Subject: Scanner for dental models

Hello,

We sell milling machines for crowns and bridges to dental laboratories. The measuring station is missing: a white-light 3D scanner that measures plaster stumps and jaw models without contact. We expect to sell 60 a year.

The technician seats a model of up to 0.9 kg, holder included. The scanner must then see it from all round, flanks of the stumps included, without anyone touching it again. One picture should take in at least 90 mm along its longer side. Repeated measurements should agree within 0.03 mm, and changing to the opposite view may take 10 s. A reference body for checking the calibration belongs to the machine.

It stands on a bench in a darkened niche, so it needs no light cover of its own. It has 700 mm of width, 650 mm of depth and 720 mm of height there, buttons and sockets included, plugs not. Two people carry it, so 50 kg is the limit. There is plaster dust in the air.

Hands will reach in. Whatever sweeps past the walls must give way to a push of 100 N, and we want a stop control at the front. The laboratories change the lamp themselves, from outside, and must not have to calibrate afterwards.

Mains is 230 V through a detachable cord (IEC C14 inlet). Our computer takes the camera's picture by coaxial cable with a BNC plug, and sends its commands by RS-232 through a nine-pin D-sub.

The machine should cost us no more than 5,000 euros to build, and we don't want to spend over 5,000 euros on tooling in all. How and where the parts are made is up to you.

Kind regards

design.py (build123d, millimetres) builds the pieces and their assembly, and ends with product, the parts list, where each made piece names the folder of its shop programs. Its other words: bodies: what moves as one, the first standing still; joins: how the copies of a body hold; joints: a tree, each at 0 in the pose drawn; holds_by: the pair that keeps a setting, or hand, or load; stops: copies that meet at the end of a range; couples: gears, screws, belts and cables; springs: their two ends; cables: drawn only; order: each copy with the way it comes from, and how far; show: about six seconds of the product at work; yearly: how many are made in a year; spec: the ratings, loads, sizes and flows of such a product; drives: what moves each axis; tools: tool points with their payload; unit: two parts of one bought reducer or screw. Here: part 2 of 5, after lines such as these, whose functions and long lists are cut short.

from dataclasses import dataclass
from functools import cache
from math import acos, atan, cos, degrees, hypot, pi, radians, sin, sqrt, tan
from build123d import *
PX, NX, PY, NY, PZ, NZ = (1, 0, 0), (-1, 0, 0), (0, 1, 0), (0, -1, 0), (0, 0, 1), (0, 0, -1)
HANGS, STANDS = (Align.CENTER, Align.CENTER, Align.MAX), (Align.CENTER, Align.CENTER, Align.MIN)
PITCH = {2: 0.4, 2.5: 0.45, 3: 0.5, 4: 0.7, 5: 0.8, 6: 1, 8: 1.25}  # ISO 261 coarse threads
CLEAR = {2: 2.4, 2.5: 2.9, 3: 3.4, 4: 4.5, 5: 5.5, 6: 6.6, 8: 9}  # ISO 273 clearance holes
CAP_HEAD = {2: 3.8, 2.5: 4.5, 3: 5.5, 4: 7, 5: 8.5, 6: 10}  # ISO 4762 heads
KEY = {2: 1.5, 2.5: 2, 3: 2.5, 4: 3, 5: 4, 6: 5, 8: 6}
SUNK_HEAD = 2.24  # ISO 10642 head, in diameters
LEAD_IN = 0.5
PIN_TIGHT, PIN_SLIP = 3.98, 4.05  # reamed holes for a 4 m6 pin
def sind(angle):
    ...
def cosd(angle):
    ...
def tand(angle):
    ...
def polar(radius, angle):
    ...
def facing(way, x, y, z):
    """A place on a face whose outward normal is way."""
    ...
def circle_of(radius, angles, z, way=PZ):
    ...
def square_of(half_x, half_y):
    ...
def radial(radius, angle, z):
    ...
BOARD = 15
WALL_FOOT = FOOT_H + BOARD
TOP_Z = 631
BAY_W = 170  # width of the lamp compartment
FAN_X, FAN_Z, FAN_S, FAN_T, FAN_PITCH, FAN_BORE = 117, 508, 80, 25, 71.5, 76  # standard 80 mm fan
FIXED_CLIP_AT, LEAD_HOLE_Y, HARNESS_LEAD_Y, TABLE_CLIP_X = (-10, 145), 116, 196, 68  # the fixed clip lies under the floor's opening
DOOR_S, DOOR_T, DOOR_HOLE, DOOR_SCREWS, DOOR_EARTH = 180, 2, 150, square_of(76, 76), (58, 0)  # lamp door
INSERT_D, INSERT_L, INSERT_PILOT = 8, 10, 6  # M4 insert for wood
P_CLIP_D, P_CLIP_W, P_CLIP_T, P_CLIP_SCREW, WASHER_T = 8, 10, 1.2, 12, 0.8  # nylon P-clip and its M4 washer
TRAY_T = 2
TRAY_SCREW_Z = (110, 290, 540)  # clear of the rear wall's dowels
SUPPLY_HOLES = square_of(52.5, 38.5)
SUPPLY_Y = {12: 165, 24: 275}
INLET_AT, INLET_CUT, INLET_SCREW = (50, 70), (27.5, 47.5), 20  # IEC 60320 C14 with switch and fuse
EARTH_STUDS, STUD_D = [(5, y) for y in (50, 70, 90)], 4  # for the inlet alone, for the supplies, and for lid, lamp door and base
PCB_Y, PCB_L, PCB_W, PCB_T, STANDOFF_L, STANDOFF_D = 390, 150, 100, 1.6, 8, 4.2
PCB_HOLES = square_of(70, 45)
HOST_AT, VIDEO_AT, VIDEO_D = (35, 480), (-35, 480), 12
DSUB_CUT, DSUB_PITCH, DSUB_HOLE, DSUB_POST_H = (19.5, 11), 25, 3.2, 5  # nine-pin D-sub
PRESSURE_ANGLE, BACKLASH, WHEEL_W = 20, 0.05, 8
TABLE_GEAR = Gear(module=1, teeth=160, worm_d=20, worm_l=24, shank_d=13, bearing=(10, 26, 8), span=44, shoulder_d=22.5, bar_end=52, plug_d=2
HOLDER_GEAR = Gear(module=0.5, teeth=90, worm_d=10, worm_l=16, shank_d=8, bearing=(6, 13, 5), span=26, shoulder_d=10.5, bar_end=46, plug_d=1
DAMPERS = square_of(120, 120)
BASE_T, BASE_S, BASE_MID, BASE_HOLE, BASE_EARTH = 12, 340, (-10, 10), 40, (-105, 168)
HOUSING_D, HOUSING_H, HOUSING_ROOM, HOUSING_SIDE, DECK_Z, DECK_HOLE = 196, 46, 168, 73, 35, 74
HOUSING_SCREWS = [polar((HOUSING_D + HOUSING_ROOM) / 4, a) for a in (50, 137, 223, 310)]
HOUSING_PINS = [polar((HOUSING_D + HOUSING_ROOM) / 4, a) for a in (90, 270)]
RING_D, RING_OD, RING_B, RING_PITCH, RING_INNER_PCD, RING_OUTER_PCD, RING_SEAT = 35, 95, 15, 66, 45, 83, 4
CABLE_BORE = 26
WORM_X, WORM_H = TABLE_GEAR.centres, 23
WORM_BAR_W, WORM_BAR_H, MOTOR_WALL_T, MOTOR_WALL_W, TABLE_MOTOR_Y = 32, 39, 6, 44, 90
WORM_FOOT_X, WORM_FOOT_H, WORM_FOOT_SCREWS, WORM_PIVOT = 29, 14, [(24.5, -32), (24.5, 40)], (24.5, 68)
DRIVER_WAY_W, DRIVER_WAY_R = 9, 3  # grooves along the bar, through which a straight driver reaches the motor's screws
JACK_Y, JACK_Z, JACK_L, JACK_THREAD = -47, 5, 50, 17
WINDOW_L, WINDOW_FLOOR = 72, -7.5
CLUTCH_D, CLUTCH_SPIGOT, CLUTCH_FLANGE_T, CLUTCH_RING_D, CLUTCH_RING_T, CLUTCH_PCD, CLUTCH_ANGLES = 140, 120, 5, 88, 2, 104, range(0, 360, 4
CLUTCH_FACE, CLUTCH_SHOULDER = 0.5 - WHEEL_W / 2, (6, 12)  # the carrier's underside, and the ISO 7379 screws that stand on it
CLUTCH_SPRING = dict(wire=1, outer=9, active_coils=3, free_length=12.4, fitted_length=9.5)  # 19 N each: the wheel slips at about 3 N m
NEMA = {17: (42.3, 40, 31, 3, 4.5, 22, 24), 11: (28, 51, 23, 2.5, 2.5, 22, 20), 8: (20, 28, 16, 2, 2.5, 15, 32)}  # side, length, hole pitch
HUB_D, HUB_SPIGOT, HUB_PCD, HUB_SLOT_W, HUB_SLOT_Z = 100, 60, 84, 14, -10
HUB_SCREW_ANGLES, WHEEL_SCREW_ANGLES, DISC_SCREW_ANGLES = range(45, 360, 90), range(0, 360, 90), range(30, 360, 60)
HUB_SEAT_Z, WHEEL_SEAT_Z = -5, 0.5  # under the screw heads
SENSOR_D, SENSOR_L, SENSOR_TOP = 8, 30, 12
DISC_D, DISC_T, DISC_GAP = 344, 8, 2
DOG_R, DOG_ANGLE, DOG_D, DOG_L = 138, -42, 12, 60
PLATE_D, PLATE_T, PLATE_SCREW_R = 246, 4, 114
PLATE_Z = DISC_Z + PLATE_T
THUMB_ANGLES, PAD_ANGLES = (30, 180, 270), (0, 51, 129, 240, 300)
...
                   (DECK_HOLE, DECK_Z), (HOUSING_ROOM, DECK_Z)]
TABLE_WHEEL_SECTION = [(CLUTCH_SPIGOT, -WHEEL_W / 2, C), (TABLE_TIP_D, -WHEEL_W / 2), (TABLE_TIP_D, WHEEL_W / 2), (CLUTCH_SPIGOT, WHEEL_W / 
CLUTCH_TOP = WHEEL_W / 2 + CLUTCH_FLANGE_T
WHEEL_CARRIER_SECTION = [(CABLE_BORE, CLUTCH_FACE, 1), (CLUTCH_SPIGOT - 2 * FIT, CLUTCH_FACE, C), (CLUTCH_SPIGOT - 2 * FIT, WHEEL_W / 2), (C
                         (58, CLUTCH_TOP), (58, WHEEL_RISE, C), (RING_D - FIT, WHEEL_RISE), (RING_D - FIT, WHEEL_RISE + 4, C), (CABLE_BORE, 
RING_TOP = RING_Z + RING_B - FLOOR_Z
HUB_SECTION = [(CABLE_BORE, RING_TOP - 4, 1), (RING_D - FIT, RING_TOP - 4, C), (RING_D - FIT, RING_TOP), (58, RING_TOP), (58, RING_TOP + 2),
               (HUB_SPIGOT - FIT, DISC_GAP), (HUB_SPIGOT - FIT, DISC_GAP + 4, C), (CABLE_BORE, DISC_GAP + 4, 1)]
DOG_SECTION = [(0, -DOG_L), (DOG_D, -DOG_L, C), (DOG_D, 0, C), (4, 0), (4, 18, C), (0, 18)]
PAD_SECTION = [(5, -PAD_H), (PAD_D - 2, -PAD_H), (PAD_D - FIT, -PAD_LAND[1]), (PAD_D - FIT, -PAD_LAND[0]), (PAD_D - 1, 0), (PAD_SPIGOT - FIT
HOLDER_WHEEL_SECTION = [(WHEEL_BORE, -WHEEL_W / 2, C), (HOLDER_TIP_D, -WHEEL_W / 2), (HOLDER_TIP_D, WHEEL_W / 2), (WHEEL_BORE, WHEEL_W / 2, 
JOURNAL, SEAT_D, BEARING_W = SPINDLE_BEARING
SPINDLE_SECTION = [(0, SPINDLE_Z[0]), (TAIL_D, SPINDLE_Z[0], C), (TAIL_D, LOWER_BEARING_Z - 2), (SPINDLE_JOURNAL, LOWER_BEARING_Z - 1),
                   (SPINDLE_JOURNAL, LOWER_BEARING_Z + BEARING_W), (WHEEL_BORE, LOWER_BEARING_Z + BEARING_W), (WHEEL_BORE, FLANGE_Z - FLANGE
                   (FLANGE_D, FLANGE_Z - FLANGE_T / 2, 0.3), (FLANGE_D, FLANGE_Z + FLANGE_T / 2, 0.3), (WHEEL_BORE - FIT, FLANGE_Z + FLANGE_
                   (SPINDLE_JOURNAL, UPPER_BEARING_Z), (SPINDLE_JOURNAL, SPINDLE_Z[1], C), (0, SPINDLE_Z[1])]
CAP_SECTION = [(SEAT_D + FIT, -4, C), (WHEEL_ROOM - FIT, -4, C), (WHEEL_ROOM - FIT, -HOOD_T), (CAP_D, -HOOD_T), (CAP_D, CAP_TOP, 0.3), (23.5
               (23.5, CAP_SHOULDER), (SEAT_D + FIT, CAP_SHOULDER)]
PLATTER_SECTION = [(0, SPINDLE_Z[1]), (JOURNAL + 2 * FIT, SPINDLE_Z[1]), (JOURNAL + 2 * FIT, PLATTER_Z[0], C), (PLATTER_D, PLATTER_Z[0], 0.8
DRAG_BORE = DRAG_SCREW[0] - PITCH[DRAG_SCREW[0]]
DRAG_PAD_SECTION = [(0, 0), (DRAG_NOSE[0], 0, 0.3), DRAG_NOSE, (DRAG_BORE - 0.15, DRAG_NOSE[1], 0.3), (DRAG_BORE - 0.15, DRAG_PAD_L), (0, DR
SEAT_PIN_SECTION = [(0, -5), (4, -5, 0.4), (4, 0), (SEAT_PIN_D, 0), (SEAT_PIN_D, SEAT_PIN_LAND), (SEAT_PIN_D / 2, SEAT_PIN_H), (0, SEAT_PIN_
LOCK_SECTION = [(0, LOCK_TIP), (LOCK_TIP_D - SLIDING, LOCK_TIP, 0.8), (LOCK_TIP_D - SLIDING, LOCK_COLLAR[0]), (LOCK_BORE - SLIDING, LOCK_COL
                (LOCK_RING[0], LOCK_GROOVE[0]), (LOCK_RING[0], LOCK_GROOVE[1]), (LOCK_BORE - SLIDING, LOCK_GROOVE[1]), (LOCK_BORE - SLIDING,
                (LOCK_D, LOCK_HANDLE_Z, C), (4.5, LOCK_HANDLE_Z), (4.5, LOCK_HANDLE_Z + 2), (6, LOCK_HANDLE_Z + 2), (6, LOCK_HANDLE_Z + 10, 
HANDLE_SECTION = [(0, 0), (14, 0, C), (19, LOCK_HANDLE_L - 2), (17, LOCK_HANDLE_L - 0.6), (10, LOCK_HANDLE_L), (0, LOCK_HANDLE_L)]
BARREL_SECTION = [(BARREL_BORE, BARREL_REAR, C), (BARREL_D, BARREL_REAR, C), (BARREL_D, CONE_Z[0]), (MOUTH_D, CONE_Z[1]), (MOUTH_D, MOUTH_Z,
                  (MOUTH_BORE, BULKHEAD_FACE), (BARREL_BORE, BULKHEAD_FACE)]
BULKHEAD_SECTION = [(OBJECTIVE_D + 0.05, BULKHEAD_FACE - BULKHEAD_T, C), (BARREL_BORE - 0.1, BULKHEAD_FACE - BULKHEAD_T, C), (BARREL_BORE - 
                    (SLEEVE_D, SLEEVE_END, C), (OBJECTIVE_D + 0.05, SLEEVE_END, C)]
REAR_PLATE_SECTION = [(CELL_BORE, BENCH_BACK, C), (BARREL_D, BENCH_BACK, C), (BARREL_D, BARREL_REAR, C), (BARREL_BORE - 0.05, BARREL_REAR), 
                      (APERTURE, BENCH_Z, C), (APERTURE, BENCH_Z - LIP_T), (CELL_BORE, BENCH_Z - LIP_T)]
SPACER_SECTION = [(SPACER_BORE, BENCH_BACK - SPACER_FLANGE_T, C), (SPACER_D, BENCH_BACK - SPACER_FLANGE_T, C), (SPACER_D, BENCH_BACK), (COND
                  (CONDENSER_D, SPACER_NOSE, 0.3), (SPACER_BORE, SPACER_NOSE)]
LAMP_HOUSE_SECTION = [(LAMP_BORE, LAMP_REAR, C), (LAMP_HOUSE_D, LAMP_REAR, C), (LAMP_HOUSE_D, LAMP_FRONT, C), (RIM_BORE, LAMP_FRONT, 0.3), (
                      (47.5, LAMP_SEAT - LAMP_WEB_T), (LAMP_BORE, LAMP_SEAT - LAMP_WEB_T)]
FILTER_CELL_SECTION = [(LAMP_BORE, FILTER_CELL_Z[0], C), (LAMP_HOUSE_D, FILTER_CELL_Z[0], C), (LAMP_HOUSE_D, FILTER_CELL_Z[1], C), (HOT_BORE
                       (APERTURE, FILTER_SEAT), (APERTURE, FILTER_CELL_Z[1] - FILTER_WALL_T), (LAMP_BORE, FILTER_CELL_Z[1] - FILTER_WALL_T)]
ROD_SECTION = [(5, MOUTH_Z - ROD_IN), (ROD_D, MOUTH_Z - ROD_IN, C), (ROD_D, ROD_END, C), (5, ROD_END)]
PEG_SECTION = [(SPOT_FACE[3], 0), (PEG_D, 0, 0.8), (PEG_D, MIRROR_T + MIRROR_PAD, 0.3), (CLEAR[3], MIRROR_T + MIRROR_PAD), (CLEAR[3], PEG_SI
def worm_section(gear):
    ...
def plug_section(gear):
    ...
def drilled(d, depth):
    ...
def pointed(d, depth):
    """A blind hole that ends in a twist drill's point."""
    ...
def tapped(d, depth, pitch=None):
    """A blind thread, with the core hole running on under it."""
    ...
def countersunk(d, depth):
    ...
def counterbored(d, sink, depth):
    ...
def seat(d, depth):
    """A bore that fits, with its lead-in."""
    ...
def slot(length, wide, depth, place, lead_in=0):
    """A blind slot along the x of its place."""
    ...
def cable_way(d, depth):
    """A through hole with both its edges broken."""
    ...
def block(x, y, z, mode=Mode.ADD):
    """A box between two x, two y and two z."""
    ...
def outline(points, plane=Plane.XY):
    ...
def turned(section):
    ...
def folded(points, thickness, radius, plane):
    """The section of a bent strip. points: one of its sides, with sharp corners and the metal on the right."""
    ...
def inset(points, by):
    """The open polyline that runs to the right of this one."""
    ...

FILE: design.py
def make_tray():
    with BuildPart() as tray:
        with BuildSketch():
            with Locations((0, (WALL_FOOT + TOP_Z) / 2)):
                RectangleRounded(BAY_W + 2 * BOARD, TOP_Z - WALL_FOOT - 2, 3)
            for d, spots in (
                (4, [(s * (BAY_W + BOARD) / 2, z) for s in (-1, 1) for z in TRAY_SCREW_Z]),
                (CLEAR[3], [(x, y + mid) for mid in SUPPLY_Y.values() for x, y in SUPPLY_HOLES]),
                (CLEAR[3], [(INLET_AT[0] + s * INLET_SCREW, INLET_AT[1]) for s in (-1, 1)]),
                (DSUB_HOLE, [(HOST_AT[0] + s * DSUB_PITCH / 2, HOST_AT[1]) for s in (-1, 1)]),
                (STANDOFF_D, [(x, y + PCB_Y) for x, y in PCB_HOLES]),
                (STUD_D, EARTH_STUDS),
                (VIDEO_D + 0.2, [VIDEO_AT]),
            ):
                with Locations(spots):
                    Circle(d / 2, mode=Mode.SUBTRACT)
            with Locations(INLET_AT):
                RectangleRounded(*INLET_CUT, 1, mode=Mode.SUBTRACT)
            with Locations(HOST_AT):
                RectangleRounded(*DSUB_CUT, 1, mode=Mode.SUBTRACT)
            with Locations([(-45, 46 + 8 * k) for k in range(8)]):  # air inlet
                SlotOverall(60, 4, mode=Mode.SUBTRACT)
        extrude(amount=TRAY_T)
    return tray.part


def make_lamp_door():
    with BuildPart() as door:
        with BuildSketch():
            RectangleRounded(DOOR_S, DOOR_S, 6)
            with Locations(DOOR_SCREWS + square_of(FAN_PITCH / 2, FAN_PITCH / 2)):
                Circle(CLEAR[4] / 2, mode=Mode.SUBTRACT)
            with Locations(DOOR_EARTH):
                Circle(STUD_D / 2, mode=Mode.SUBTRACT)
            for y in range(-32, 33, 8):  # air outlet
                with Locations((0, y)):
                    SlotOverall(round(2 * sqrt((FAN_BORE / 2) ** 2 - y ** 2)), 4, mode=Mode.SUBTRACT)
        extrude(amount=-DOOR_T)
    return door.part


def make_motion_board():
    with BuildPart() as board:
        Box(PCB_L, PCB_W, PCB_T, align=STANDS)
        with Locations([(x, y, PCB_T) for x, y in PCB_HOLES]):
            drilled(3.2, PCB_T)
    return board.part


# ---- Base and table drive
def make_base_plate():
    with BuildPart() as plate:
        with BuildSketch():
            with Locations(BASE_MID):
                RectangleRounded(BASE_S, BASE_S, 10)
            Circle(BASE_HOLE / 2, mode=Mode.SUBTRACT)
        extrude(amount=-BASE_T)
        for d, spots in (
            (CLEAR[8], DAMPERS),
            (5, HOUSING_SCREWS + [(WORM_X + x, y) for x, y in WORM_FOOT_SCREWS]),
            (PIN_TIGHT, HOUSING_PINS + [(WORM_X + WORM_PIVOT[0], WORM_PIVOT[1])]),
            (4, [BASE_EARTH, (FIXED_CLIP_AT[0] + P_CLIP_SCREW, FIXED_CLIP_AT[1])]),
            (CLEAR[5], [(FIXED_POST_X + x, BEAM_Y + y) for x, y in square_of(POST_PITCH, POST_PITCH)]),
            (SENSOR_D, [polar(DOG_R, a) for a in SENSOR_ANGLES]),
            (6, [polar(DOG_R, a) for a in STOP_ANGLES]),
        ):
            with Locations(spots):
                drilled(d, BASE_T)
        with Locations((FIXED_CLIP_AT[0], LEAD_HOLE_Y)):
            seat(CABLE_BORE, BASE_T)
    return plate.part


def make_stage_housing():
    with BuildPart() as housing:
        turned(HOUSING_SECTION)
        block((HOUSING_SIDE, HOUSING_D), (-HOUSING_D, HOUSING_D), (0, HOUSING_H), Mode.SUBTRACT)  # room for the worm housing
        with Locations(circle_of(RING_OUTER_PCD / 2, range(0, 360, 45), HOUSING_H - RING_SEAT)):
            drilled(4, HOUSING_H - RING_SEAT - DECK_Z)
        with Locations([(x, y, HOUSING_H) for x, y in HOUSING_SCREWS]):
            drilled(CLEAR[5], HOUSING_H)
        with Locations([facing(NZ, x, y, 0) for x, y in HOUSING_PINS]):
            drilled(PIN_SLIP, 8)
    return housing.part


def worm_bore(gear, frame, mouth):
    """Both bearings of a worm in one bore, with the plug's thread at its mouth."""
    with Locations(frame * Location((0, 0, mouth), (180, 0, 0))):
        drilled(gear.plug_d, -gear.span - 1 - mouth)
        drilled(gear.bearing[1], gear.span - mouth)
        drilled(gear.shoulder_d, gear.bar_end - mouth)


def make_worm_housing():
    """Swings about its dowel until the jack screw meets the stage housing: that sets A1's mesh. All its screws are reached through the floor's opening."""
    side, _, pitch, thread, *_ = NEMA[17]
    mouth, wall, inner = -TABLE_GEAR.span - TABLE_GEAR.plug_l, TABLE_MOTOR_Y - MOTOR_WALL_T, -WORM_BAR_W / 2
    plan = [(inner, mouth), (WORM_FOOT_X, mouth), (WORM_FOOT_X, TABLE_MOTOR_Y), (-MOTOR_WALL_W / 2, TABLE_MOTOR_Y), (-MOTOR_WALL_W / 2, wall), (inner, wall)]
    with BuildPart() as housing:
        extrude(outline(plan), WORM_H + MOTOR_WALL_W / 2, dir=PZ)
        fillet(housing.edges().filter_by(Axis.Z).sort_by_distance((inner, wall, 0))[0], 5.5)
        block((-side, side), (mouth, wall), (WORM_BAR_H, 2 * side), Mode.SUBTRACT)
        block((-side, side), (TABLE_GEAR.bar_end, wall), (WORM_FOOT_H, 2 * side), Mode.SUBTRACT)  # room for the coupling
        block((WORM_BAR_W / 2, side), (mouth, wall), (WORM_FOOT_H, 2 * side), Mode.SUBTRACT)
        for s in (-1, 1):
            block((s * (pitch / 2 - DRIVER_WAY_R), s * side), (mouth, wall), (WORM_H + pitch / 2 - DRIVER_WAY_R, 2 * side), Mode.SUBTRACT)
        with BuildSketch():
            with Locations([(s * pitch / 2, wall - TABLE_MOTOR_Y) for s in (-1, 1)]):
                RectangleRounded(DRIVER_WAY_W, 2 * TABLE_MOTOR_Y, 2)
            with Locations((-pitch / 2, wall)):
                Rectangle(side, 2 * TABLE_MOTOR_Y, align=Align.MAX)
        extrude(amount=WORM_H - pitch / 2 + DRIVER_WAY_R, mode=Mode.SUBTRACT)
        with BuildSketch(Plane.YZ.offset(inner)):  # window for the wheel
            with Locations((0, WORM_H)):
                RectangleRounded(WINDOW_L, WHEEL_W + 5, 3.2)
        extrude(amount=WINDOW_FLOOR - inner, mode=Mode.SUBTRACT)
        worm_bore(TABLE_GEAR, Location(Plane((0, 0, WORM_H), x_dir=PX, z_dir=PY)), mouth)
        with Locations(facing(PY, 0, TABLE_MOTOR_Y, WORM_H)):
            drilled(TABLE_GEAR.shoulder_d, TABLE_MOTOR_Y)  # 0.5 over the motor's boss, which lines up on the coupling before it is tightened
        with Locations([facing(PY, x, TABLE_MOTOR_Y, WORM_H + z) for x, z in square_of(pitch / 2, pitch / 2)]):
            drilled(CLEAR[thread], MOTOR_WALL_T)
        for d, spots in ((CLEAR[5], WORM_FOOT_SCREWS), (PIN_SLIP, [WORM_PIVOT])):
            with Locations([(x, y, WORM_FOOT_H) for x, y in spots]):
                drilled(d, WORM_FOOT_H)
        with Locations(facing(PX, WORM_FOOT_X, JACK_Y, JACK_Z)):
            drilled(CLEAR[4], WORM_FOOT_X - inner - JACK_THREAD)
            drilled(4, WORM_FOOT_X - inner)
    return housing.part


def worm_of(gear):
    """Single start, right hand."""
    root, top = gear.worm_d / 2 - 1.25 * gear.module, gear.worm_d / 2 + gear.module + 0.1
    wide = gear.root_w / 2 + (top - root) * tand(PRESSURE_ANGLE)
    turns = round(gear.worm_l / 2 / gear.lead) + 1
    path = Helix(gear.lead, gear.lead, gear.worm_d / 2)
    groove = outline([(root, -gear.root_w / 2), (top, -wide), (top, wide), (root, gear.root_w / 2)], Plane.XZ)
    one_turn = sweep(groove, path, is_frenet=True)
    with BuildPart() as worm:
        turned(worm_section(gear))
        for k in range(-turns, turns + 1):
            add(Pos(0, 0, (k - 0.5) * gear.lead) * one_turn, mode=Mode.SUBTRACT)
    return worm.part


def make_table_worm():
    return worm_of(TABLE_GEAR)


def make_worm():
    return worm_of(HOLDER_GEAR)


def plug_of(gear):
    with BuildPart() as plug:
        turned(plug_section(gear))
        with BuildSketch():
            RegularPolygon(gear.plug_key / 2, 6, major_radius=False)
        extrude(amount=-gear.plug_l, mode=Mode.SUBTRACT)
    return plug.part


def make_table_preload_plug():
    return plug_of(TABLE_GEAR)


def make_preload_plug():
    return plug_of(HOLDER_GEAR)


def toothed_rim(gear):
    """Replaces a blank's rim by involute teeth that lean at the worm's lead angle. One tooth points along x in the middle plane."""
    # The wheels are hobbed straight through, with no throat, and run in with their worms until the flanks bear
    module, teeth = gear.module, gear.teeth
    pitch_r = module * teeth / 2
    base_r, core_r = pitch_r * cosd(PRESSURE_ANGLE), pitch_r - 5 * module

    def involute(r):
        return tan(acos(base_r / r)) - acos(base_r / r)

    radii = (pitch_r - 1.25 * module, pitch_r + module)  # flanks this short are straight within 0.03
    flank = [(r, degrees((pi * module / 2 - BACKLASH) / (2 * pitch_r) + involute(pitch_r) - involute(r))) for r in radii]
    tooth = [(r, -a) for r, a in flank] + flank[::-1]
    twist = degrees(WHEEL_W / 2 * tand(gear.lead_angle) / pitch_r)
    ends = [Wire.make_polygon([(*polar(r, a + 360 * k / teeth + s * twist), s * WHEEL_W / 2) for k in range(teeth) for r, a in tooth]) for s in (-1, 1)]
    Cylinder(core_r, 2 * WHEEL_W, mode=Mode.INTERSECT)
    add(Solid.make_loft(ends, ruled=True) - Cylinder(core_r - 1, 2 * WHEEL_W, mode=Mode.PRIVATE))


@cache
def make_table_wheel():
    """Gripped between its carrier and the sprung clutch ring. It slips before its teeth suffer, and 20 N on the camera post turns the stopped table back."""
    with BuildPart() as wheel:
        turned(TABLE_WHEEL_SECTION)
        toothed_rim(TABLE_GEAR)
    return wheel.part


def make_wheel_carrier():
    with BuildPart() as carrier:
        turned(WHEEL_CARRIER_SECTION)
        with Locations(circle_of(RING_INNER_PCD / 2, WHEEL_SCREW_ANGLES, CLUTCH_FACE, NZ)):
            counterbored(4, WHEEL_SEAT_Z - CLUTCH_FACE, WHEEL_RISE - CLUTCH_FACE)
        with Locations(circle_of(CLUTCH_PCD / 2, CLUTCH_ANGLES, CLUTCH_TOP)):
            drilled(5, CLUTCH_TOP - CLUTCH_FACE)
    return carrier.part


def make_clutch_ring():
    with BuildPart() as plate:
        with BuildSketch():
            Circle(CLUTCH_D / 2)
            Circle(CLUTCH_RING_D / 2, mode=Mode.SUBTRACT)
            with Locations([polar(CLUTCH_PCD / 2, a) for a in CLUTCH_ANGLES]):
                Circle(CLUTCH_SHOULDER[0] / 2 + 0.15, mode=Mode.SUBTRACT)
        extrude(amount=-CLUTCH_RING_T)
    return plate.part


def coil_spring(sizes):
    return ring(sizes["outer"] - 2 * sizes["wire"], sizes["outer"], sizes["fitted_length"])


def make_clutch_spring():
    return coil_spring(CLUTCH_SPRING)


def make_hub():
    top = DISC_GAP + 4
    with BuildPart() as hub:
        turned(HUB_SECTION)
        block((0, HUB_D), (-HUB_SLOT_W / 2, HUB_SLOT_W / 2), (HUB_SLOT_Z, top), Mode.SUBTRACT)  # cable way
        with Locations(circle_of(RING_INNER_PCD / 2, HUB_SCREW_ANGLES, top)):
            counterbored(4, top - HUB_SEAT_Z, top - RING_TOP)
        with Locations(circle_of(HUB_PCD / 2, DISC_SCREW_ANGLES, DISC_GAP)):
            drilled(5, DISC_GAP - RING_TOP - 2)
    return hub.part


def make_stop_dog():
    with BuildPart() as dog:
        turned(DOG_SECTION)
    return dog.part


def make_disc():
    with BuildPart() as disc:
        Cylinder(DISC_D / 2, DISC_T, align=HANGS)
        chamfer(disc.edges().filter_by(GeomType.CIRCLE).sort_by(Axis.Z)[-1], 0.8)
        drilled(HUB_SPIGOT, DISC_T)
        with Locations(circle_of(HUB_PCD / 2, DISC_SCREW_ANGLES, 0)):
            countersunk(5, DISC_T)
        with Locations(circle_of(PLATE_SCREW_R, THUMB_ANGLES, 0)):
            drilled(6, DISC_T)
        with Locations(circle_of(PLATE_SCREW_R, [a for a in PAD_ANGLES if a not in (PAD_IN_BORE, PAD_IN_SLOT)], 0)):
            drilled(PAD_ROOM, PAD_H + 0.5)
        with Locations(polar(PLATE_SCREW_R, PAD_IN_BORE)):
            seat(PAD_D, PAD_H + 0.5)
        slot(PAD_ROOM, PAD_D, PAD_H + 0.5, Pos(*polar(PLATE_SCREW_R, PAD_IN_SLOT)) * Rot(0, 0, (PAD_IN_BORE + PAD_IN_SLOT) / 2 + 90), LEAD_IN)  # points at the bore
        with Locations(polar(DOG_R, DOG_ANGLE)):
            drilled(CLEAR[4], DISC_T)
        with Locations((CAMERA_POST_X, 0), (SLOT_LEAD_X, 0)):
            cable_way(9, DISC_T)
        with Locations((TABLE_CLIP_X, P_CLIP_SCREW)):
            drilled(4, DISC_T)
        with Locations([facing(NZ, CAMERA_POST_X + x, y, -DISC_T) for x, y in square_of(POST_PITCH, POST_PITCH)]):
            countersunk(5, DISC_T)
    return disc.part


# ---- Posts and camera arm
def post_outline():
    """One face after the other: corner, flutes, slot, flutes."""
    half, floor = POST_S / 2, POST_S / 2 - SLOT_DEEP
    side = [(half - POST_R + POST_R * cosd(a), half - POST_R + POST_R * sind(a)) for a in (45, 22.5, 0)]
    for y in FLUTE_AT[::-1]:
        side += [(half, y + FLUTE_W / 2), (half - FLUTE_DEEP, y), (half, y - FLUTE_W / 2)]
    side += [(half, SLOT_W / 2 + 0.6), (half - 0.6, SLOT_W / 2), (half - SLOT_LIP, SLOT_W / 2), (half - SLOT_LIP, SLOT_INNER / 2), (floor + SLOT_INNER / 2 - 4.5, SLOT_INNER / 2), (floor, 4.5)]
    side = (side + [(x, -y) for x, y in side[::-1]])[::-1][:-1]
    return [(x * cosd(a) - y * sind(a), x * sind(a) + y * cosd(a)) for a in range(0, 360, 90) for x, y in side]


def post(length):
    extrude(outline(post_outline()), length, dir=PZ)
    with Locations((0, 0, length)):
        drilled(POST_CORE, length)
    with Locations([(x, y, length) for x, y in square_of(POST_PITCH, POST_PITCH)]):
        drilled(5 - PITCH[5], length)
    with Locations([facing(NZ, x, y, 0) for x, y in square_of(POST_PITCH, POST_PITCH)]):
        drilled(5, 15)


def make_fixed_post():
    with BuildPart() as profile:
        post(FIXED_POST_L)
        with Locations([(-POST_PITCH, s * POST_PITCH, FIXED_POST_L) for s in (-1, 1)]):
            drilled(5, 15)
        with Locations([(POST_PITCH, s * POST_PITCH, FIXED_POST_L) for s in (-1, 1)]):
            pointed(POST_PIN_TIGHT, POST_PIN[1] - POST_PIN_PROUD + 0.5)
    return profile.part


def make_camera_post():
    with BuildPart() as profile:
        post(CAMERA_POST_L)
        split(bisect_by=Plane(Location((-POST_S / 2, 0, CAMERA_POST_L), (0, ARM_SLOPE, 0))), keep=Keep.BOTTOM)  # its top falls away under the camera's plug
        notch = Location(Plane((POST_S / 2, 0, CAMERA_POST_L), x_dir=PZ, z_dir=PX))
        slot(2 * (CAMERA_POST_L - POST_NOTCH_Z), POST_NOTCH_W, POST_S / 2, notch)
    return profile.part


def cheek_screws(y, way):
    return [ARM_ON_TABLE * facing(way, x, y, -ARM_T / 2) for x in ARM_SCREW_X] + [TIP_ON_TABLE * facing(way, x, y, -TIP_T / 2) for x in TIP_SCREW_X]


def make_front_cheek():
    inner, outer = POST_FACE_X, POST_FACE_X + POST_S
    tip = (APEX[0] - CHEEK_TIP * cosd(TIP_SLOPE), APEX[1] - CHEEK_TIP * sind(TIP_SLOPE))
    points = [(inner, CHEEK_FOOT_Z), (outer, CHEEK_FOOT_Z), (outer, APEX[1] - ARM_L * sind(ARM_SLOPE)), APEX, tip, (inner, tip[1] - (inner - tip[0]) * tand(ARM_SLOPE))]
    face = -POST_S / 2 - CHEEK_T
    with BuildPart() as cheek:
        extrude(outline(points, Plane.XZ.offset(POST_S / 2)), CHEEK_T, dir=NY)
        fillet(cheek.edges().filter_by(Axis.Y).sort_by_distance((inner, face, points[-1][1]))[0], 4.5)
        with Locations(cheek_screws(face, NY)):
            drilled(CLEAR[3], CHEEK_T)
        with Locations([facing(NY, CAMERA_POST_X, face, z) for z in CHEEK_SCREW_Z]):
            counterbored(6, CHEEK_SINK, CHEEK_T)
        block((inner, outer), (-POST_S / 2 - CHEEK_RELIEF, -POST_S / 2), CHEEK_RELIEF_Z, Mode.SUBTRACT)  # room for fingers at the plug
    return cheek.part


def make_rear_cheek():
    with BuildPart() as cheek:
        add(mirror(make_front_cheek(), Plane.XZ, mode=Mode.PRIVATE))
    return cheek.part


def side_threads(spots, z):
    with Locations([facing(way, x, way[1] * POST_S / 2, z) for x in spots for way in (PY, NY)]):
        tapped(3, 7.5)


def make_arm_plate():
    points = [(0, 0), (ARM_L, 0), (ARM_L + ARM_T * tand(ARM_SLOPE), -ARM_T), (-ARM_T / tand(ARM_SLOPE + TIP_SLOPE), -ARM_T)]
    with BuildPart() as plate:
        extrude(outline(points, Plane.XZ), POST_S / 2, both=True)
        with Locations([(CAMERA_HOLE_X + x, y) for x, y in CAMERA_HOLES]):
            counterbored(3, 4, ARM_T)
        side_threads(ARM_SCREW_X, -ARM_T / 2)
    return plate.part


def make_tip_plate():
    butt = -ARM_T / sind(ARM_SLOPE + TIP_SLOPE)
    points = [(-TIP_L, 0), (butt, 0), (butt + TIP_T / tand(ARM_SLOPE + TIP_SLOPE), -TIP_T), (-TIP_L, -TIP_T)]
    with BuildPart() as plate:
        extrude(outline(points, Plane.XZ), POST_S / 2, both=True)
        side_threads(TIP_SCREW_X, -TIP_T / 2)
    return plate.part


def make_camera_spacer():
    with BuildPart() as spacer:
        Box(36, CAMERA_W + 1, SPACER_T, align=HANGS)
        fillet(spacer.edges().filter_by(Axis.Z), 2)
        with Locations(CAMERA_HOLES):
            drilled(CLEAR[3], SPACER_T)
    return spacer.part


def make_clip_block():
    with BuildPart() as clip:
        block((-CLIP_BLOCK_T, 0), CLIP_BLOCK_Y, (-CLIP_BLOCK_H / 2, CLIP_BLOCK_H / 2))
        with Locations(facing(PX, 0, 0, 0)):
            drilled(CLEAR[4], CLIP_BLOCK_T)
        with Locations(facing(NZ, -CLIP_BLOCK_T / 2 + 1, CLIP_BRACKET_Y, -CLIP_BLOCK_H / 2)):
            tapped(3, 6)
    return clip.part


CLIP_STRIP = [(-CLIP_BRACKET_REACH, -CLIP_BRACKET_DROP), (-CLIP_BRACKET_REACH, 0), (0, 0)]


def make_clip_bracket():
    with BuildPart() as bracket:
        extrude(folded(CLIP_STRIP, CLIP_BRACKET_T, CLIP_BRACKET_T, Plane.XZ), CLIP_BRACKET_W / 2, both=True)
        with Locations((-CLIP_BLOCK_T / 2 + 1, 0)):
            drilled(CLEAR[3], CLIP_BRACKET_T)
    return bracket.part


# ---- Wedge unit
def make_upper_plate():
    """Its underside is left bare, and lies on the disc."""
    with BuildPart() as plate:
        Cylinder(PLATE_D / 2, PLATE_T, align=HANGS)
        with Locations(circle_of(PLATE_SCREW_R, THUMB_ANGLES, 0)):
            drilled(CLEAR[6], PLATE_T)
        with Locations(circle_of(PLATE_SCREW_R, PAD_ANGLES, 0)):
            drilled(PAD_SPIGOT, PLATE_T)
        with Locations(BLOCK_PINS):
            drilled(PIN_SLIP, PLATE_T)
        with Locations([facing(NZ, x, y, -PLATE_T) for x, y in BLOCK_SCREWS + BLUE_SCREWS]):
            countersunk(4, PLATE_T)
        with Locations([facing(NZ, x, y, -PLATE_T) for x, y in MOTOR_PLATE_SCREWS]):
            countersunk(3, PLATE_T)
    return plate.part


BLUE_SCREWS = [(BLUE_AT[0] + s * BLUE_PITCH / 2, BLUE_AT[1]) for s in (-1, 1)]
MOTOR_PLATE_SCREWS = [(HOLDER_MOTOR_X + s * MOTOR_PLATE_PITCH / 2, HOLDER_MOTOR_Y - MOTOR_PLATE_T / 2) for s in (-1, 1)]


def make_locating_pad():
    with BuildPart() as pad:
        turned(PAD_SECTION)
    return pad.part

def make_blue_block():
    with BuildPart() as blue:
        Box(BLUE_L, BLUE_W, BLUE_H, align=STANDS)
        chamfer(blue.edges().group_by(Axis.Z)[-1], 1.2)
        with Locations([facing(NZ, s * BLUE_PITCH / 2, 0, 0) for s in (-1, 1)]):
            tapped(4, 6)
    return blue.part


def roof_points(ridge, slope, right):
    return [(HOOD_LEFT, PLATE_Z), (HOOD_LEFT, HOOD_TOP), (ridge, HOOD_TOP), (right, HOOD_TOP - (right - ridge) * tand(slope)), (right, PLATE_Z)]


WEDGE_ROOF = roof_points(HOLDER_AT[0] - (HOOD_TOP - HOLDER_AT[1]) / tand(HOLDER_TILT), HOLDER_TILT, WEDGE_RIGHT)
BOX_ROOF = roof_points(BOX_RIDGE, BOX_SLOPE, BOX_RIGHT)


def make_wedge_roof():
    with BuildPart() as roof:
        extrude(folded(WEDGE_ROOF, HOOD_T, HOOD_R, Plane.XZ.offset(-WEDGE_FRONT)), WEDGE_REAR - WEDGE_FRONT, dir=PY)
        slot(HOOD_HOLE + HOOD_SLOT, HOOD_HOLE, HOOD_T, HOLDER_ON_TABLE * Pos(HOOD_SLOT / 2, 0))
        with Locations([HOLDER_ON_TABLE * Pos(x, y) for x, y in HOOD_SCREWS]):  # wide, so that the hood slides down until it stands on the plate
            drilled(HOOD_SCREW_HOLE, HOOD_T)
        with Locations(HOOD_SIDE_SCREWS):
            drilled(HOOD_SCREW_HOLE, HOOD_T)
    return roof.part


def make_box_roof():
    with BuildPart() as roof:
        extrude(folded(BOX_ROOF, HOOD_T, HOOD_R, Plane.XZ.offset(-WEDGE_REAR)), BOX_REAR - WEDGE_REAR, dir=PY)
        with BuildSketch(Plane(PLUG_ON_TABLE)):
            RectangleRounded(*DSUB_CUT, 1)
            with Locations((-DSUB_PITCH / 2, 0), (DSUB_PITCH / 2, 0)):
                Circle(DSUB_HOLE / 2)
        extrude(amount=-HOOD_T, mode=Mode.SUBTRACT)
    return roof.part


def gable(roof):
    """A flat wall that fits inside a roof, from y = 0 to its thickness."""
    with BuildSketch(Plane.XZ) as sketch:
        with BuildLine():
            inside = inset(roof, HOOD_T)
            FilletPolyline(*inside, radius=HOOD_R)
            Line(inside[0], inside[-1])
        make_face()
    extrude(sketch.sketch, HOOD_T, dir=PY)


def make_wedge_gable():
    with BuildPart() as wall:
        gable(WEDGE_ROOF)
        for d, (x, z) in ((LOCK_BORE + 1, (0, LOCK_Z)), (HOOD_SCREW_HOLE, LOCK_SCREW_AT)):
            with Locations(HOLDER_ON_TABLE * facing(NY, x, 0, z)):
                drilled(d, HOOD_T)
    return wall.part


def make_middle_gable():
    notch = [(-78, PLATE_Z), (-78, 52), (-52, 52), (-28, 35), (-28, PLATE_Z)]  # for the motor shaft and the sensor lead
    with BuildPart() as wall:
        gable(BOX_ROOF)
        extrude(outline(notch, Plane.XZ), HOOD_T, dir=PY, mode=Mode.SUBTRACT)
    return wall.part


def make_rear_gable():
    with BuildPart() as wall:
        gable(BOX_ROOF)
    return wall.part


def make_holder_block():
    front, from_table = WEDGE_FRONT + HOOD_T, HOLDER_ON_TABLE.inverse()
    with BuildPart() as housing:
        block(BLOCK_X, (front, BLOCK_END), (-HOOD_T, -80))
        split(bisect_by=Plane(from_table * facing(PZ, 0, 0, PLATE_Z)), keep=Keep.TOP)
        split(bisect_by=Plane(from_table * facing(PX, BLOCK_BACK, 0, 0)), keep=Keep.TOP)
        with Locations((0, 0, -HOOD_T)):
            seat(WHEEL_ROOM, -HOOD_T - FLANGE_Z + FLANGE_T / 2 + 1)
            drilled(TAIL_ROOM, -HOOD_T - SPINDLE_Z[0] + 1)
        with Locations((0, 0, FLANGE_Z - FLANGE_T / 2 - 1)):
            seat(SEAT_D, FLANGE_Z - FLANGE_T / 2 - 1 - LOWER_BEARING_Z + WAVE_H)
        worm_bore(HOLDER_GEAR, WORM_ON_HOLDER, front)
        with Locations(circle_of(CAP_PCD / 2, CAP_ANGLES, -HOOD_T) + [Pos(x, y, -HOOD_T) for x, y in HOOD_SCREWS]):
            tapped(3, 7.5)
        with Locations(facing(NY, 0, front, LOCK_Z)):
            seat(LOCK_BORE, -front - LOCK_COLLAR[0] + LOCK_STROKE)
            drilled(LOCK_TIP_D, -front)
        with Locations(facing(NY, LOCK_SCREW_AT[0], front, LOCK_SCREW_AT[1])):
            tapped(3, 8)
        with Locations(facing(PY, 0, BLOCK_END, LOCK_Z)):  # home sensor
            drilled(SENSOR_WELL, BLOCK_END - SENSOR_SEAT)
            drilled(5, BLOCK_END)
        with Locations(facing(PY, 0, BLOCK_END, FLANGE_Z)):  # drag
            drilled(DRAG_SCREW[0], DRAG_SCREW[1] + 3)
            drilled(DRAG_BORE, BLOCK_END - FLANGE_D / 2)
        with Locations([from_table * place * Pos(0, 0, -HOOD_T) for place in HOOD_SIDE_SCREWS]):
            tapped(3, 7.5)
        with Locations([from_table * facing(NZ, x, y, PLATE_Z) for x, y in BLOCK_SCREWS]):
            tapped(4, 9)
        with Locations([from_table * facing(NZ, x, y, PLATE_Z) for x, y in BLOCK_PINS]):
            drilled(PIN_TIGHT, 6.5)
    return housing.part


def make_motor_plate():
    side, _, pitch, thread, _, pilot, _ = NEMA[11]
    foot = PLATE_Z - HOLDER_MOTOR_Z
    with BuildPart() as plate:
        block((-MOTOR_PLATE_W / 2, MOTOR_PLATE_W / 2), (foot, side / 2 + 2), (0, MOTOR_PLATE_T))
        with Locations((0, 0, MOTOR_PLATE_T)):
            drilled(pilot + 0.05, MOTOR_PLATE_T)
        with Locations([(x, y, MOTOR_PLATE_T) for x, y in square_of(pitch / 2, pitch / 2)]):
            counterbored(thread, 2.5, MOTOR_PLATE_T)
        with Locations([facing(NY, s * MOTOR_PLATE_PITCH / 2, foot, MOTOR_PLATE_T / 2) for s in (-1, 1)]):
            tapped(3, 7.5)
    return plate.part


def make_spindle():
    with BuildPart() as spindle:
        turned(SPINDLE_SECTION)
        with Locations(circle_of(WHEEL_PCD / 2, FLANGE_ANGLES, FLANGE_Z + FLANGE_T / 2)):
            drilled(3, FLANGE_T)
        with Locations(circle_of(PLATTER_SCREW_R, PLATTER_ANGLES, SPINDLE_Z[1])):
            tapped(3, 7)
        with BuildSketch(Plane.XY.offset(SPINDLE_Z[0])):  # the home sensor's only mark; half a turn on, at home, the lock goes into it
            with Locations((0, -TAIL_D / 2)):
                SlotOverall(2 * MARK_DEEP, MARK_W, rotation=90)
        extrude(amount=MARK_L, mode=Mode.SUBTRACT)
    return spindle.part


def make_drag_pad():
    """Rubs on the spindle's flange and holds the wheel on its driven flank against an off-centre model. A2 always turns the same way, so its backlash doesn't count."""
    with BuildPart() as pad:
        turned(DRAG_PAD_SECTION)
    return pad.part


def make_drag_spring():
    return coil_spring(DRAG_SPRING)


@cache
def make_holder_wheel():
    with BuildPart() as wheel:
        turned(HOLDER_WHEEL_SECTION)
        with Locations(circle_of(WHEEL_PCD / 2, FLANGE_ANGLES, WHEEL_W / 2)):
            counterbored(3, 3, WHEEL_W)
        toothed_rim(HOLDER_GEAR)
    return wheel.part


def make_bearing_cap():
    """Its spigot fits a bore that is cut in line with the lower bearing's seat."""
    with BuildPart() as cap:
        turned(CAP_SECTION)
        with Locations(circle_of(CAP_PCD / 2, CAP_ANGLES, CAP_TOP)):
            counterbored(3, CAP_SINK, CAP_TOP + HOOD_T)
    return cap.part


def magnet_seats(z, way):
    """Two magnets, glued in flush, keep a holder on the platter."""
    with Locations([facing(way, s * SEAT_MAGNET_X, 0, z) for s in (-1, 1)]):
        drilled(MAGNET_D + 0.1, MAGNET_H + 0.2)


def make_seat_pin():
    with BuildPart() as peg:
        turned(SEAT_PIN_SECTION)
    return peg.part


def make_platter():
    with BuildPart() as platter:
        turned(PLATTER_SECTION)
        with Locations(circle_of(PLATTER_SCREW_R, PLATTER_ANGLES, PLATTER_Z[1])):
            counterbored(3, 3.2, PLATTER_Z[1] - SPINDLE_Z[1])
        with Locations([(x, y, PLATTER_Z[1]) for x, y in SEAT_PINS]):
            drilled(PIN_TIGHT, 6.5)
        magnet_seats(PLATTER_Z[1], PZ)
    return platter.part


def make_calibration_body():
    half = BODY_L / 2
    with BuildPart() as body:
        extrude(outline([(-half, 0), (half, 0), (half, BODY_H), (BODY_RIDGE, BODY_H), (-half, BODY_KNEE)], Plane.XZ), BODY_W / 2, both=True)
        with BuildSketch(Plane.XY.offset(BODY_H)):
            with Locations((TANG_X, 0)):
                RectangleRounded(TANG_L + 0.1, TANG_W + 0.1, 4.5)
        extrude(amount=-TANG_H - 1, mode=Mode.SUBTRACT)
        with Locations([facing(NY, x, -BODY_W / 2, BODY_H + z) for x, z in TANG_SCREWS]):
            drilled(CLEAR[3], BODY_W / 2)
        with Locations(facing(NZ, *SEAT_PINS[0], 0)):
            seat(SEAT_HOLE, SEAT_DEEP)
        slot(SEAT_SLOT_L, SEAT_HOLE, SEAT_DEEP, Location((*SEAT_PINS[1], 0), (180, 0, 0)), LEAD_IN)
        magnet_seats(0, NZ)
    return body.part


def make_calibration_tip():
    with BuildPart() as tip:
        block(TIP_BLOCK_X, TIP_BLOCK_Y, (0, TIP_BLOCK_H))
        for fall, slope, through in TIP_FACETS:
            split(bisect_by=Plane(through, z_dir=(*polar(sind(slope), fall), cosd(slope))), keep=Keep.BOTTOM)
        with BuildSketch():
            with Locations((TANG_X, 0)):
                RectangleRounded(TANG_L, TANG_W, 4.5)
        extrude(amount=-TANG_H)
        with Locations([facing(NY, x, -TANG_W / 2, z) for x, z in TANG_SCREWS]):
            drilled(3, TANG_W)
    return tip.part


def make_lock_flange():
    ear = (LOCK_SCREW_AT[0], LOCK_SCREW_AT[1] - LOCK_Z)
    with BuildPart() as flange:
        with BuildSketch(Plane.XZ):
            Circle(8.5)
            with Locations(ear):
                Circle(5)
            make_hull()
        extrude(amount=LOCK_FLANGE_T)
        with Locations(facing(NY, 0, -LOCK_FLANGE_T, 0)):
            seat(LOCK_D + 0.5, LOCK_FLANGE_T)
        with Locations(facing(NY, ear[0], -LOCK_FLANGE_T, ear[1])):
            drilled(CLEAR[3], LOCK_FLANGE_T)
    return flange.part


def make_lock_screw():
    """Screwed into its handle, and pushed or pulled by it. The collar stops on the block one way and on the flange the other, so no force reaches the spindle's bearings."""
    with BuildPart() as screw:
        turned(LOCK_SECTION)
    return screw.part


def make_lock_handle():
    with BuildPart() as handle:
        turned(HANDLE_SECTION)
        with Locations(facing(NZ, 0, 0, 0)):
            tapped(6, 13)
    return handle.part


# ---- Projector
def hatch_screws(radius):
    return [radial(radius, 90 + HATCH_SCREW_ARC, HATCH_Z + s * HATCH_SCREW_PITCH / 2) for s in (-1, 1)]


def make_barrel():
    with BuildPart() as barrel:
        turned(BARREL_SECTION)
        block((-POST_S, POST_S), (-MOUTH_D, -BARREL_FLAT), (BARREL_REAR, FIXED_POST_X + POST_S / 2), Mode.SUBTRACT)  # sits on the post
        with BuildSketch(Plane.XZ.offset(-BARREL_D / 2)):
            with Locations((0, OPENING_Z)):
                RectangleRounded(OPENING_W, OPENING_L, 5)
        extrude(amount=BARREL_D / 4, mode=Mode.SUBTRACT)
        with Locations([facing(PY, s * POST_PITCH, -BARREL_SEAT + 5, FIXED_POST_X - POST_PITCH) for s in (-1, 1)]):
            counterbored(5, 5, BARREL_D / 4)
        with Locations([facing(NY, s * POST_PITCH, -BARREL_FLAT, FIXED_POST_X + POST_PITCH) for s in (-1, 1)]):
            drilled(POST_PIN_SLIP, POST_PIN_PROUD + 1)
        with Locations(hatch_screws(BARREL_D / 2)):
            drilled(3, 10)
        with Locations([radial(BARREL_D / 2, a, BULKHEAD_Z) for a in BULKHEAD_ANGLES]):
            countersunk(4, 9)
        with Locations(radial(BARREL_D / 2, FOCUS_ANGLE, FOCUS_Z)):  # the screw's head goes in, so that its tip clamps the lens
            drilled(FOCUS_HOLE, 14)
        with Locations(circle_of((BARREL_D + BARREL_BORE) / 4, REAR_SCREW_ANGLES, BARREL_REAR, NZ)):
            tapped(4, 10)
        with Locations(circle_of(ROD_R, (-FOLD_ANGLE, 180 - FOLD_ANGLE), MOUTH_Z)):
            drilled(ROD_D + 0.1, ROD_IN)
            tapped(4, ROD_IN + 11)
    return barrel.part


def make_barrel_hatch():
    inner, outer = BARREL_D / 2, BARREL_D / 2 + HATCH_T
    with BuildPart() as hatch:
        with BuildSketch(Plane.XY.offset(HATCH_Z)):
            with BuildLine():
                for r in (inner, outer):
                    CenterArc((0, 0), r, 90 - HATCH_ARC / 2, HATCH_ARC)
                for a in (90 - HATCH_ARC / 2, 90 + HATCH_ARC / 2):
                    Line(polar(inner, a), polar(outer, a))
            make_face()
        extrude(amount=HATCH_L / 2, both=True)
        with Locations(hatch_screws(outer + 1)):
            drilled(CLEAR[3], 3)
    return hatch.part


def make_bulkhead():
    with BuildPart() as plate:
        turned(BULKHEAD_SECTION)
        with Locations([radial(BARREL_BORE / 2, a, BULKHEAD_Z) for a in BULKHEAD_ANGLES]):
            tapped(4, 10.5)
        with Locations(radial(SLEEVE_D / 2, FOCUS_ANGLE, FOCUS_Z)):
            drilled(4, 10)
    return plate.part


def make_rear_plate():
    with BuildPart() as plate:
        turned(REAR_PLATE_SECTION)
        with Locations(circle_of((BARREL_D + BARREL_BORE) / 4, [a + FOLD_ANGLE for a in REAR_SCREW_ANGLES], BENCH_BACK, NZ)):
            drilled(CLEAR[4], REAR_FLANGE_T)
        with Locations(circle_of(SPACER_PCD / 2, SPACER_ANGLES, BENCH_BACK, NZ)):
            tapped(3, 7.5)
        with Locations([(s * RAIL_SCREW_X, RAIL_Y, BENCH_Z) for s in (-1, 1)]):
            tapped(2, 4.5)
        with Locations([(x, y, BENCH_Z) for x, y in BRACKET_SCREWS + [(FORK_X, s * FORK_PITCH / 2) for s in (-1, 1)]]):
            tapped(3, 7)
        with Locations([(x, y, BENCH_Z) for x, y in (GRATING_LEAD_AT, FORK_LEAD_AT)]):
            cable_way(6, BENCH_Z - BENCH_BACK)
        with Locations((*GRATING_STOP, BENCH_Z)):
            drilled(PIN_TIGHT, 8.5)
    return plate.part


def make_lens_spacer():
    with BuildPart() as spacer:
        turned(SPACER_SECTION)
        with Locations(circle_of(SPACER_PCD / 2, SPACER_ANGLES, BENCH_BACK)):
            drilled(CLEAR[3], SPACER_FLANGE_T)
    return spacer.part


def make_lamp_house():
    with BuildPart() as house:
        turned(LAMP_HOUSE_SECTION)
        with Locations(circle_of(WEB_AIR[1], AIR_ANGLES, LAMP_FRONT)):
            drilled(WEB_AIR[0], LAMP_RIM + LAMP_WEB_T)
        with Locations(circle_of(LAMP_PCD / 2, LAMP_SCREW_ANGLES, LAMP_FRONT) + circle_of(LAMP_PCD / 2, LAMP_SCREW_ANGLES, LAMP_REAR, NZ)):
            tapped(3, 7.5)
        with Locations(radial(LAMP_HOUSE_D / 2, 180, LAMP_LEAD_Z)):
            drilled(LAMP_LEAD_D, 10)
    return house.part


def make_lamp_cap():
    """Joins lamp house and fan; its middle shades the fan's hub."""
    half, nose = LAMP_HOUSE_D / 2, THERMOSTAT_Y - 11
    with BuildPart() as cap:
        extrude(outline([(half, half), (-half, half), (-half, -half), (-20, nose), (20, nose), (half, -half)]), LAMP_CAP_T, dir=NZ)
        fillet(cap.edges().filter_by(Axis.Z), 4)
        with Locations(circle_of(CAP_AIR[1], AIR_ANGLES, 0)):
            drilled(CAP_AIR[0], LAMP_CAP_T)
        with Locations(circle_of(LAMP_PCD / 2, LAMP_SCREW_ANGLES, -LAMP_CAP_T, NZ)):
            countersunk(3, LAMP_CAP_T)
        with Locations(square_of(FAN_PITCH / 2, FAN_PITCH / 2)):
            drilled(4, LAMP_CAP_T)
        with Locations([(s * THERMOSTAT_PITCH / 2, THERMOSTAT_Y) for s in (-1, 1)]):
            drilled(3, LAMP_CAP_T)
    return cap.part


def make_lamp_spring():
    """Three fingers press the lamp's rim onto its seat."""
    with BuildPart() as spring:
        with BuildSketch():
            Circle(LAMP_HOUSE_D / 2)
            Circle(LAMP_BORE / 2, mode=Mode.SUBTRACT)
            with PolarLocations((FINGER_R + LAMP_HOUSE_D / 2 - 1) / 2, 3, LAMP_SCREW_ANGLES[0]):
                RectangleRounded(LAMP_HOUSE_D / 2 - 1 - FINGER_R, FINGER_W, 1)
            with Locations([polar(LAMP_PCD / 2, a) for a in LAMP_SCREW_ANGLES]):
                Circle(CLEAR[3] / 2, mode=Mode.SUBTRACT)
        extrude(amount=LAMP_SPRING_T)
    return spring.part


def make_filter_cell():
    """The heat filter lies loose behind three washers, free to grow, with air on both faces."""
    with BuildPart() as cell:
        turned(FILTER_CELL_SECTION)
        with Locations(circle_of(LAMP_PCD / 2, LAMP_SCREW_ANGLES, FILTER_CELL_Z[1])):
            drilled(CLEAR[3], FILTER_CELL_Z[1] - FILTER_CELL_Z[0])
        with Locations(circle_of(FILTER_PCD / 2, [a + 60 for a in LAMP_SCREW_ANGLES], FILTER_CELL_Z[1])):
            drilled(3, FILTER_WALL_T)
        with Locations([radial(LAMP_HOUSE_D / 2, a, VENT_Z) for a in range(0, 360, 60)]):
            drilled(VENT_D, 10)
    return cell.part


def make_grating_carrier():
    """The glass is glued against one long side of its pocket, which sets its lines square to the slide."""
    foot, top = RAIL_Y - 9, LEAD_Y + EAR_W / 2
    plan = [(-8, foot), (8, foot), (8, -CARRIER_Y), (CARRIER_X, -CARRIER_Y), (CARRIER_X, CARRIER_Y), (EAR_X[1], CARRIER_Y), (EAR_X[1], top), (EAR_X[0], top), (-CARRIER_X, -CARRIER_Y), (-8, -CARRIER_Y)]
    with BuildPart() as carrier:
        extrude(outline(plan), CARRIER_T, dir=PZ)
        fillet([e for e in carrier.edges().filter_by(Axis.Z) if abs(abs(e.center().Y) - CARRIER_Y) < 0.01 and abs(e.center().X) < CARRIER_X - 1], 3.2)
        block(EAR_X, (top - EAR_W, top), (0, EAR_H))
        for more, deep in ((0.1, GRATING_T), (-4, CARRIER_T)):
            with BuildSketch(Plane.XY.offset(CARRIER_T)):
                RectangleRounded(GRATING[0] + more, GRATING[1] + more, 4.2)
            extrude(amount=-deep, mode=Mode.SUBTRACT)
        slot(4 + 2 * GRATING_TRAVEL, 4.4, CARRIER_T, Pos(*GRATING_STOP, CARRIER_T))
        with Locations([(x, RAIL_Y + y, CARRIER_T) for x, y in CARRIAGE_HOLES]):
            drilled(CLEAR[2], CARRIER_T)
        with Locations(facing(PX, EAR_X[1], LEAD_Y, LEAD_H - RAIL_H)):
            drilled(6, EAR_X[1] - EAR_X[0])
    return carrier.part


def make_grating_bracket():
    side, _, pitch, thread, _, pilot, _ = NEMA[8]
    across = (LEAD_Y - BRACKET_W / 2, LEAD_Y + BRACKET_W / 2)
    with BuildPart() as bracket:
        block((0, BRACKET_T), across, (0, LEAD_H + BRACKET_W / 2))
        block((-BRACKET_FOOT[0], 0), across, (0, BRACKET_FOOT[1]))
        with Locations(facing(PX, BRACKET_T, LEAD_Y, LEAD_H)):
            drilled(pilot + 0.05, BRACKET_T)
        with Locations([facing(PX, BRACKET_T, LEAD_Y + y, LEAD_H + z) for y, z in square_of(pitch / 2, pitch / 2)]):
            drilled(CLEAR[thread], BRACKET_T)
        with Locations([(x, y, BRACKET_FOOT[1]) for x, y in BRACKET_SCREWS]):
            drilled(CLEAR[3], BRACKET_FOOT[1])
    return bracket.part


def make_mirror_rod():
    with BuildPart() as rod:
        turned(ROD_SECTION)
    return rod.part


def make_mirror_peg():
    with BuildPart() as peg:
        turned(PEG_SECTION)
    return peg.part


def make_mirror_carrier():
    face, from_fold = MIRROR_T + MIRROR_PAD, MIRROR_ON_FOLD.inverse()
    with BuildPart() as carrier:
        with BuildSketch(Plane.XY.offset(face)):
            Ellipse(MIRROR_HALF[0] + 2, MIRROR_HALF[1] + 2)
            Polygon(*MIRROR_LUG[::-1], *[(-x, y) for x, y in MIRROR_LUG], align=None)
        extrude(amount=MIRROR_CARRIER_T)
        with Locations([(x, y, face) for x, y in MIRROR_PADS]):  # the mirror is bonded to these
            Cylinder(8, MIRROR_PAD, align=HANGS)
        with Locations([(x, y, face + MIRROR_CARRIER_T) for x, y in PEGS]):
            drilled(3, MIRROR_CARRIER_T)
        with Locations([from_fold * Pos(s * ROD_R, 0, ROD_END) for s in (-1, 1)]):
            drilled(ROD_D + 0.1, ROD_END)
        with Locations([from_fold * Pos(s * ROD_R, 0, ROD_SEAT + 15) for s in (-1, 1)]):
            counterbored(4, 15, 25)
    return carrier.part


# ---- Standard parts
def hex_socket(key, top, depth):
    with BuildSketch(Plane.XY.offset(top)) as socket:
        RegularPolygon(key / 2, 6, major_radius=False)
    extrude(socket.sketch, -depth, mode=Mode.SUBTRACT)


@cache
def screw(standard, d, length):
    with BuildPart() as part:
        shank = [(0, -length), (d, -length, 0.1 * d)]
        sharp = [(0, -length), (0.2 * d, -length), (d, d - length)]
        if standard == "ISO4762":
            turned(shank + [(d, 0), (CAP_HEAD[d], 0), (CAP_HEAD[d], d, 0.1 * d), (0, d)])
            hex_socket(KEY[d], d, 0.55 * d)
        elif standard == "ISO7380":
            head = 1.9 * d if d < 6 else 1.75 * d
            turned(shank + [(d, 0), (head, 0), (head, 0.08 * d), (0.9 * head, 0.22 * d), (0.7 * head, 0.42 * d), (0.45 * head, 0.55 * d), (0, 0.55 * d)])
            hex_socket(0.6 * d, 0.55 * d, 0.35 * d)
        elif standard == "ISO10642":
            turned(shank + [(d, (1 - SUNK_HEAD) * d / 2), (SUNK_HEAD * d, 0), (0, 0)])
            hex_socket(0.6 * d, 0, 0.4 * d)
        elif standard == "ISO1207":
            turned(shank + [(d, 0), (CAP_HEAD[d], 0), (CAP_HEAD[d], d * 2 / 3, 0.1 * d), (0, d * 2 / 3)])
            block((-d, d), (-0.135 * d, 0.135 * d), (0.38 * d, d), Mode.SUBTRACT)
        elif standard == "ISO4026":
            turned(shank + [(d, 0), (0, 0)])
            hex_socket(d / 2, 0, 0.3 * d)
        elif standard == "WOOD":
            turned(sharp + [(d, -d / 2), (2 * d, 0), (0, 0)])
            hex_socket(0.6 * d, 0, 0.3 * d)
        else:  # pan head tapping screw
            turned(sharp + [(d, 0), (1.89 * d, 0), (1.89 * d, 0.45 * d), (1.3 * d, 0.8 * d), (0, 0.8 * d)])
            hex_socket(0.6 * d, 0.8 * d, 0.4 * d)
    return part.part


def shoulder_screw():
    """ISO 7379 with an M5 thread; its shoulder's end lies on z = 0."""
    d, length = CLUTCH_SHOULDER
    with BuildPart() as part:
        turned([(0, -9.5), (5, -9.5, C), (5, -2.4), (3.9, -2.4), (3.9, 0), (d, 0), (d, length), (10, length), (10, length + 4.5, C), (0, length + 4.5)])
        hex_socket(3, length + 4.5, 2.5)
    return part.part


def wood_insert():
    with BuildPart() as part:
        turned([(4, -INSERT_L), (INSERT_PILOT, -INSERT_L), (INSERT_D, 1 - INSERT_L), (INSERT_D, -2), (INSERT_PILOT, -1), (INSERT_PILOT, 0), (4, 0)])
        hex_socket(4.2, 0, 3)
    return part.part
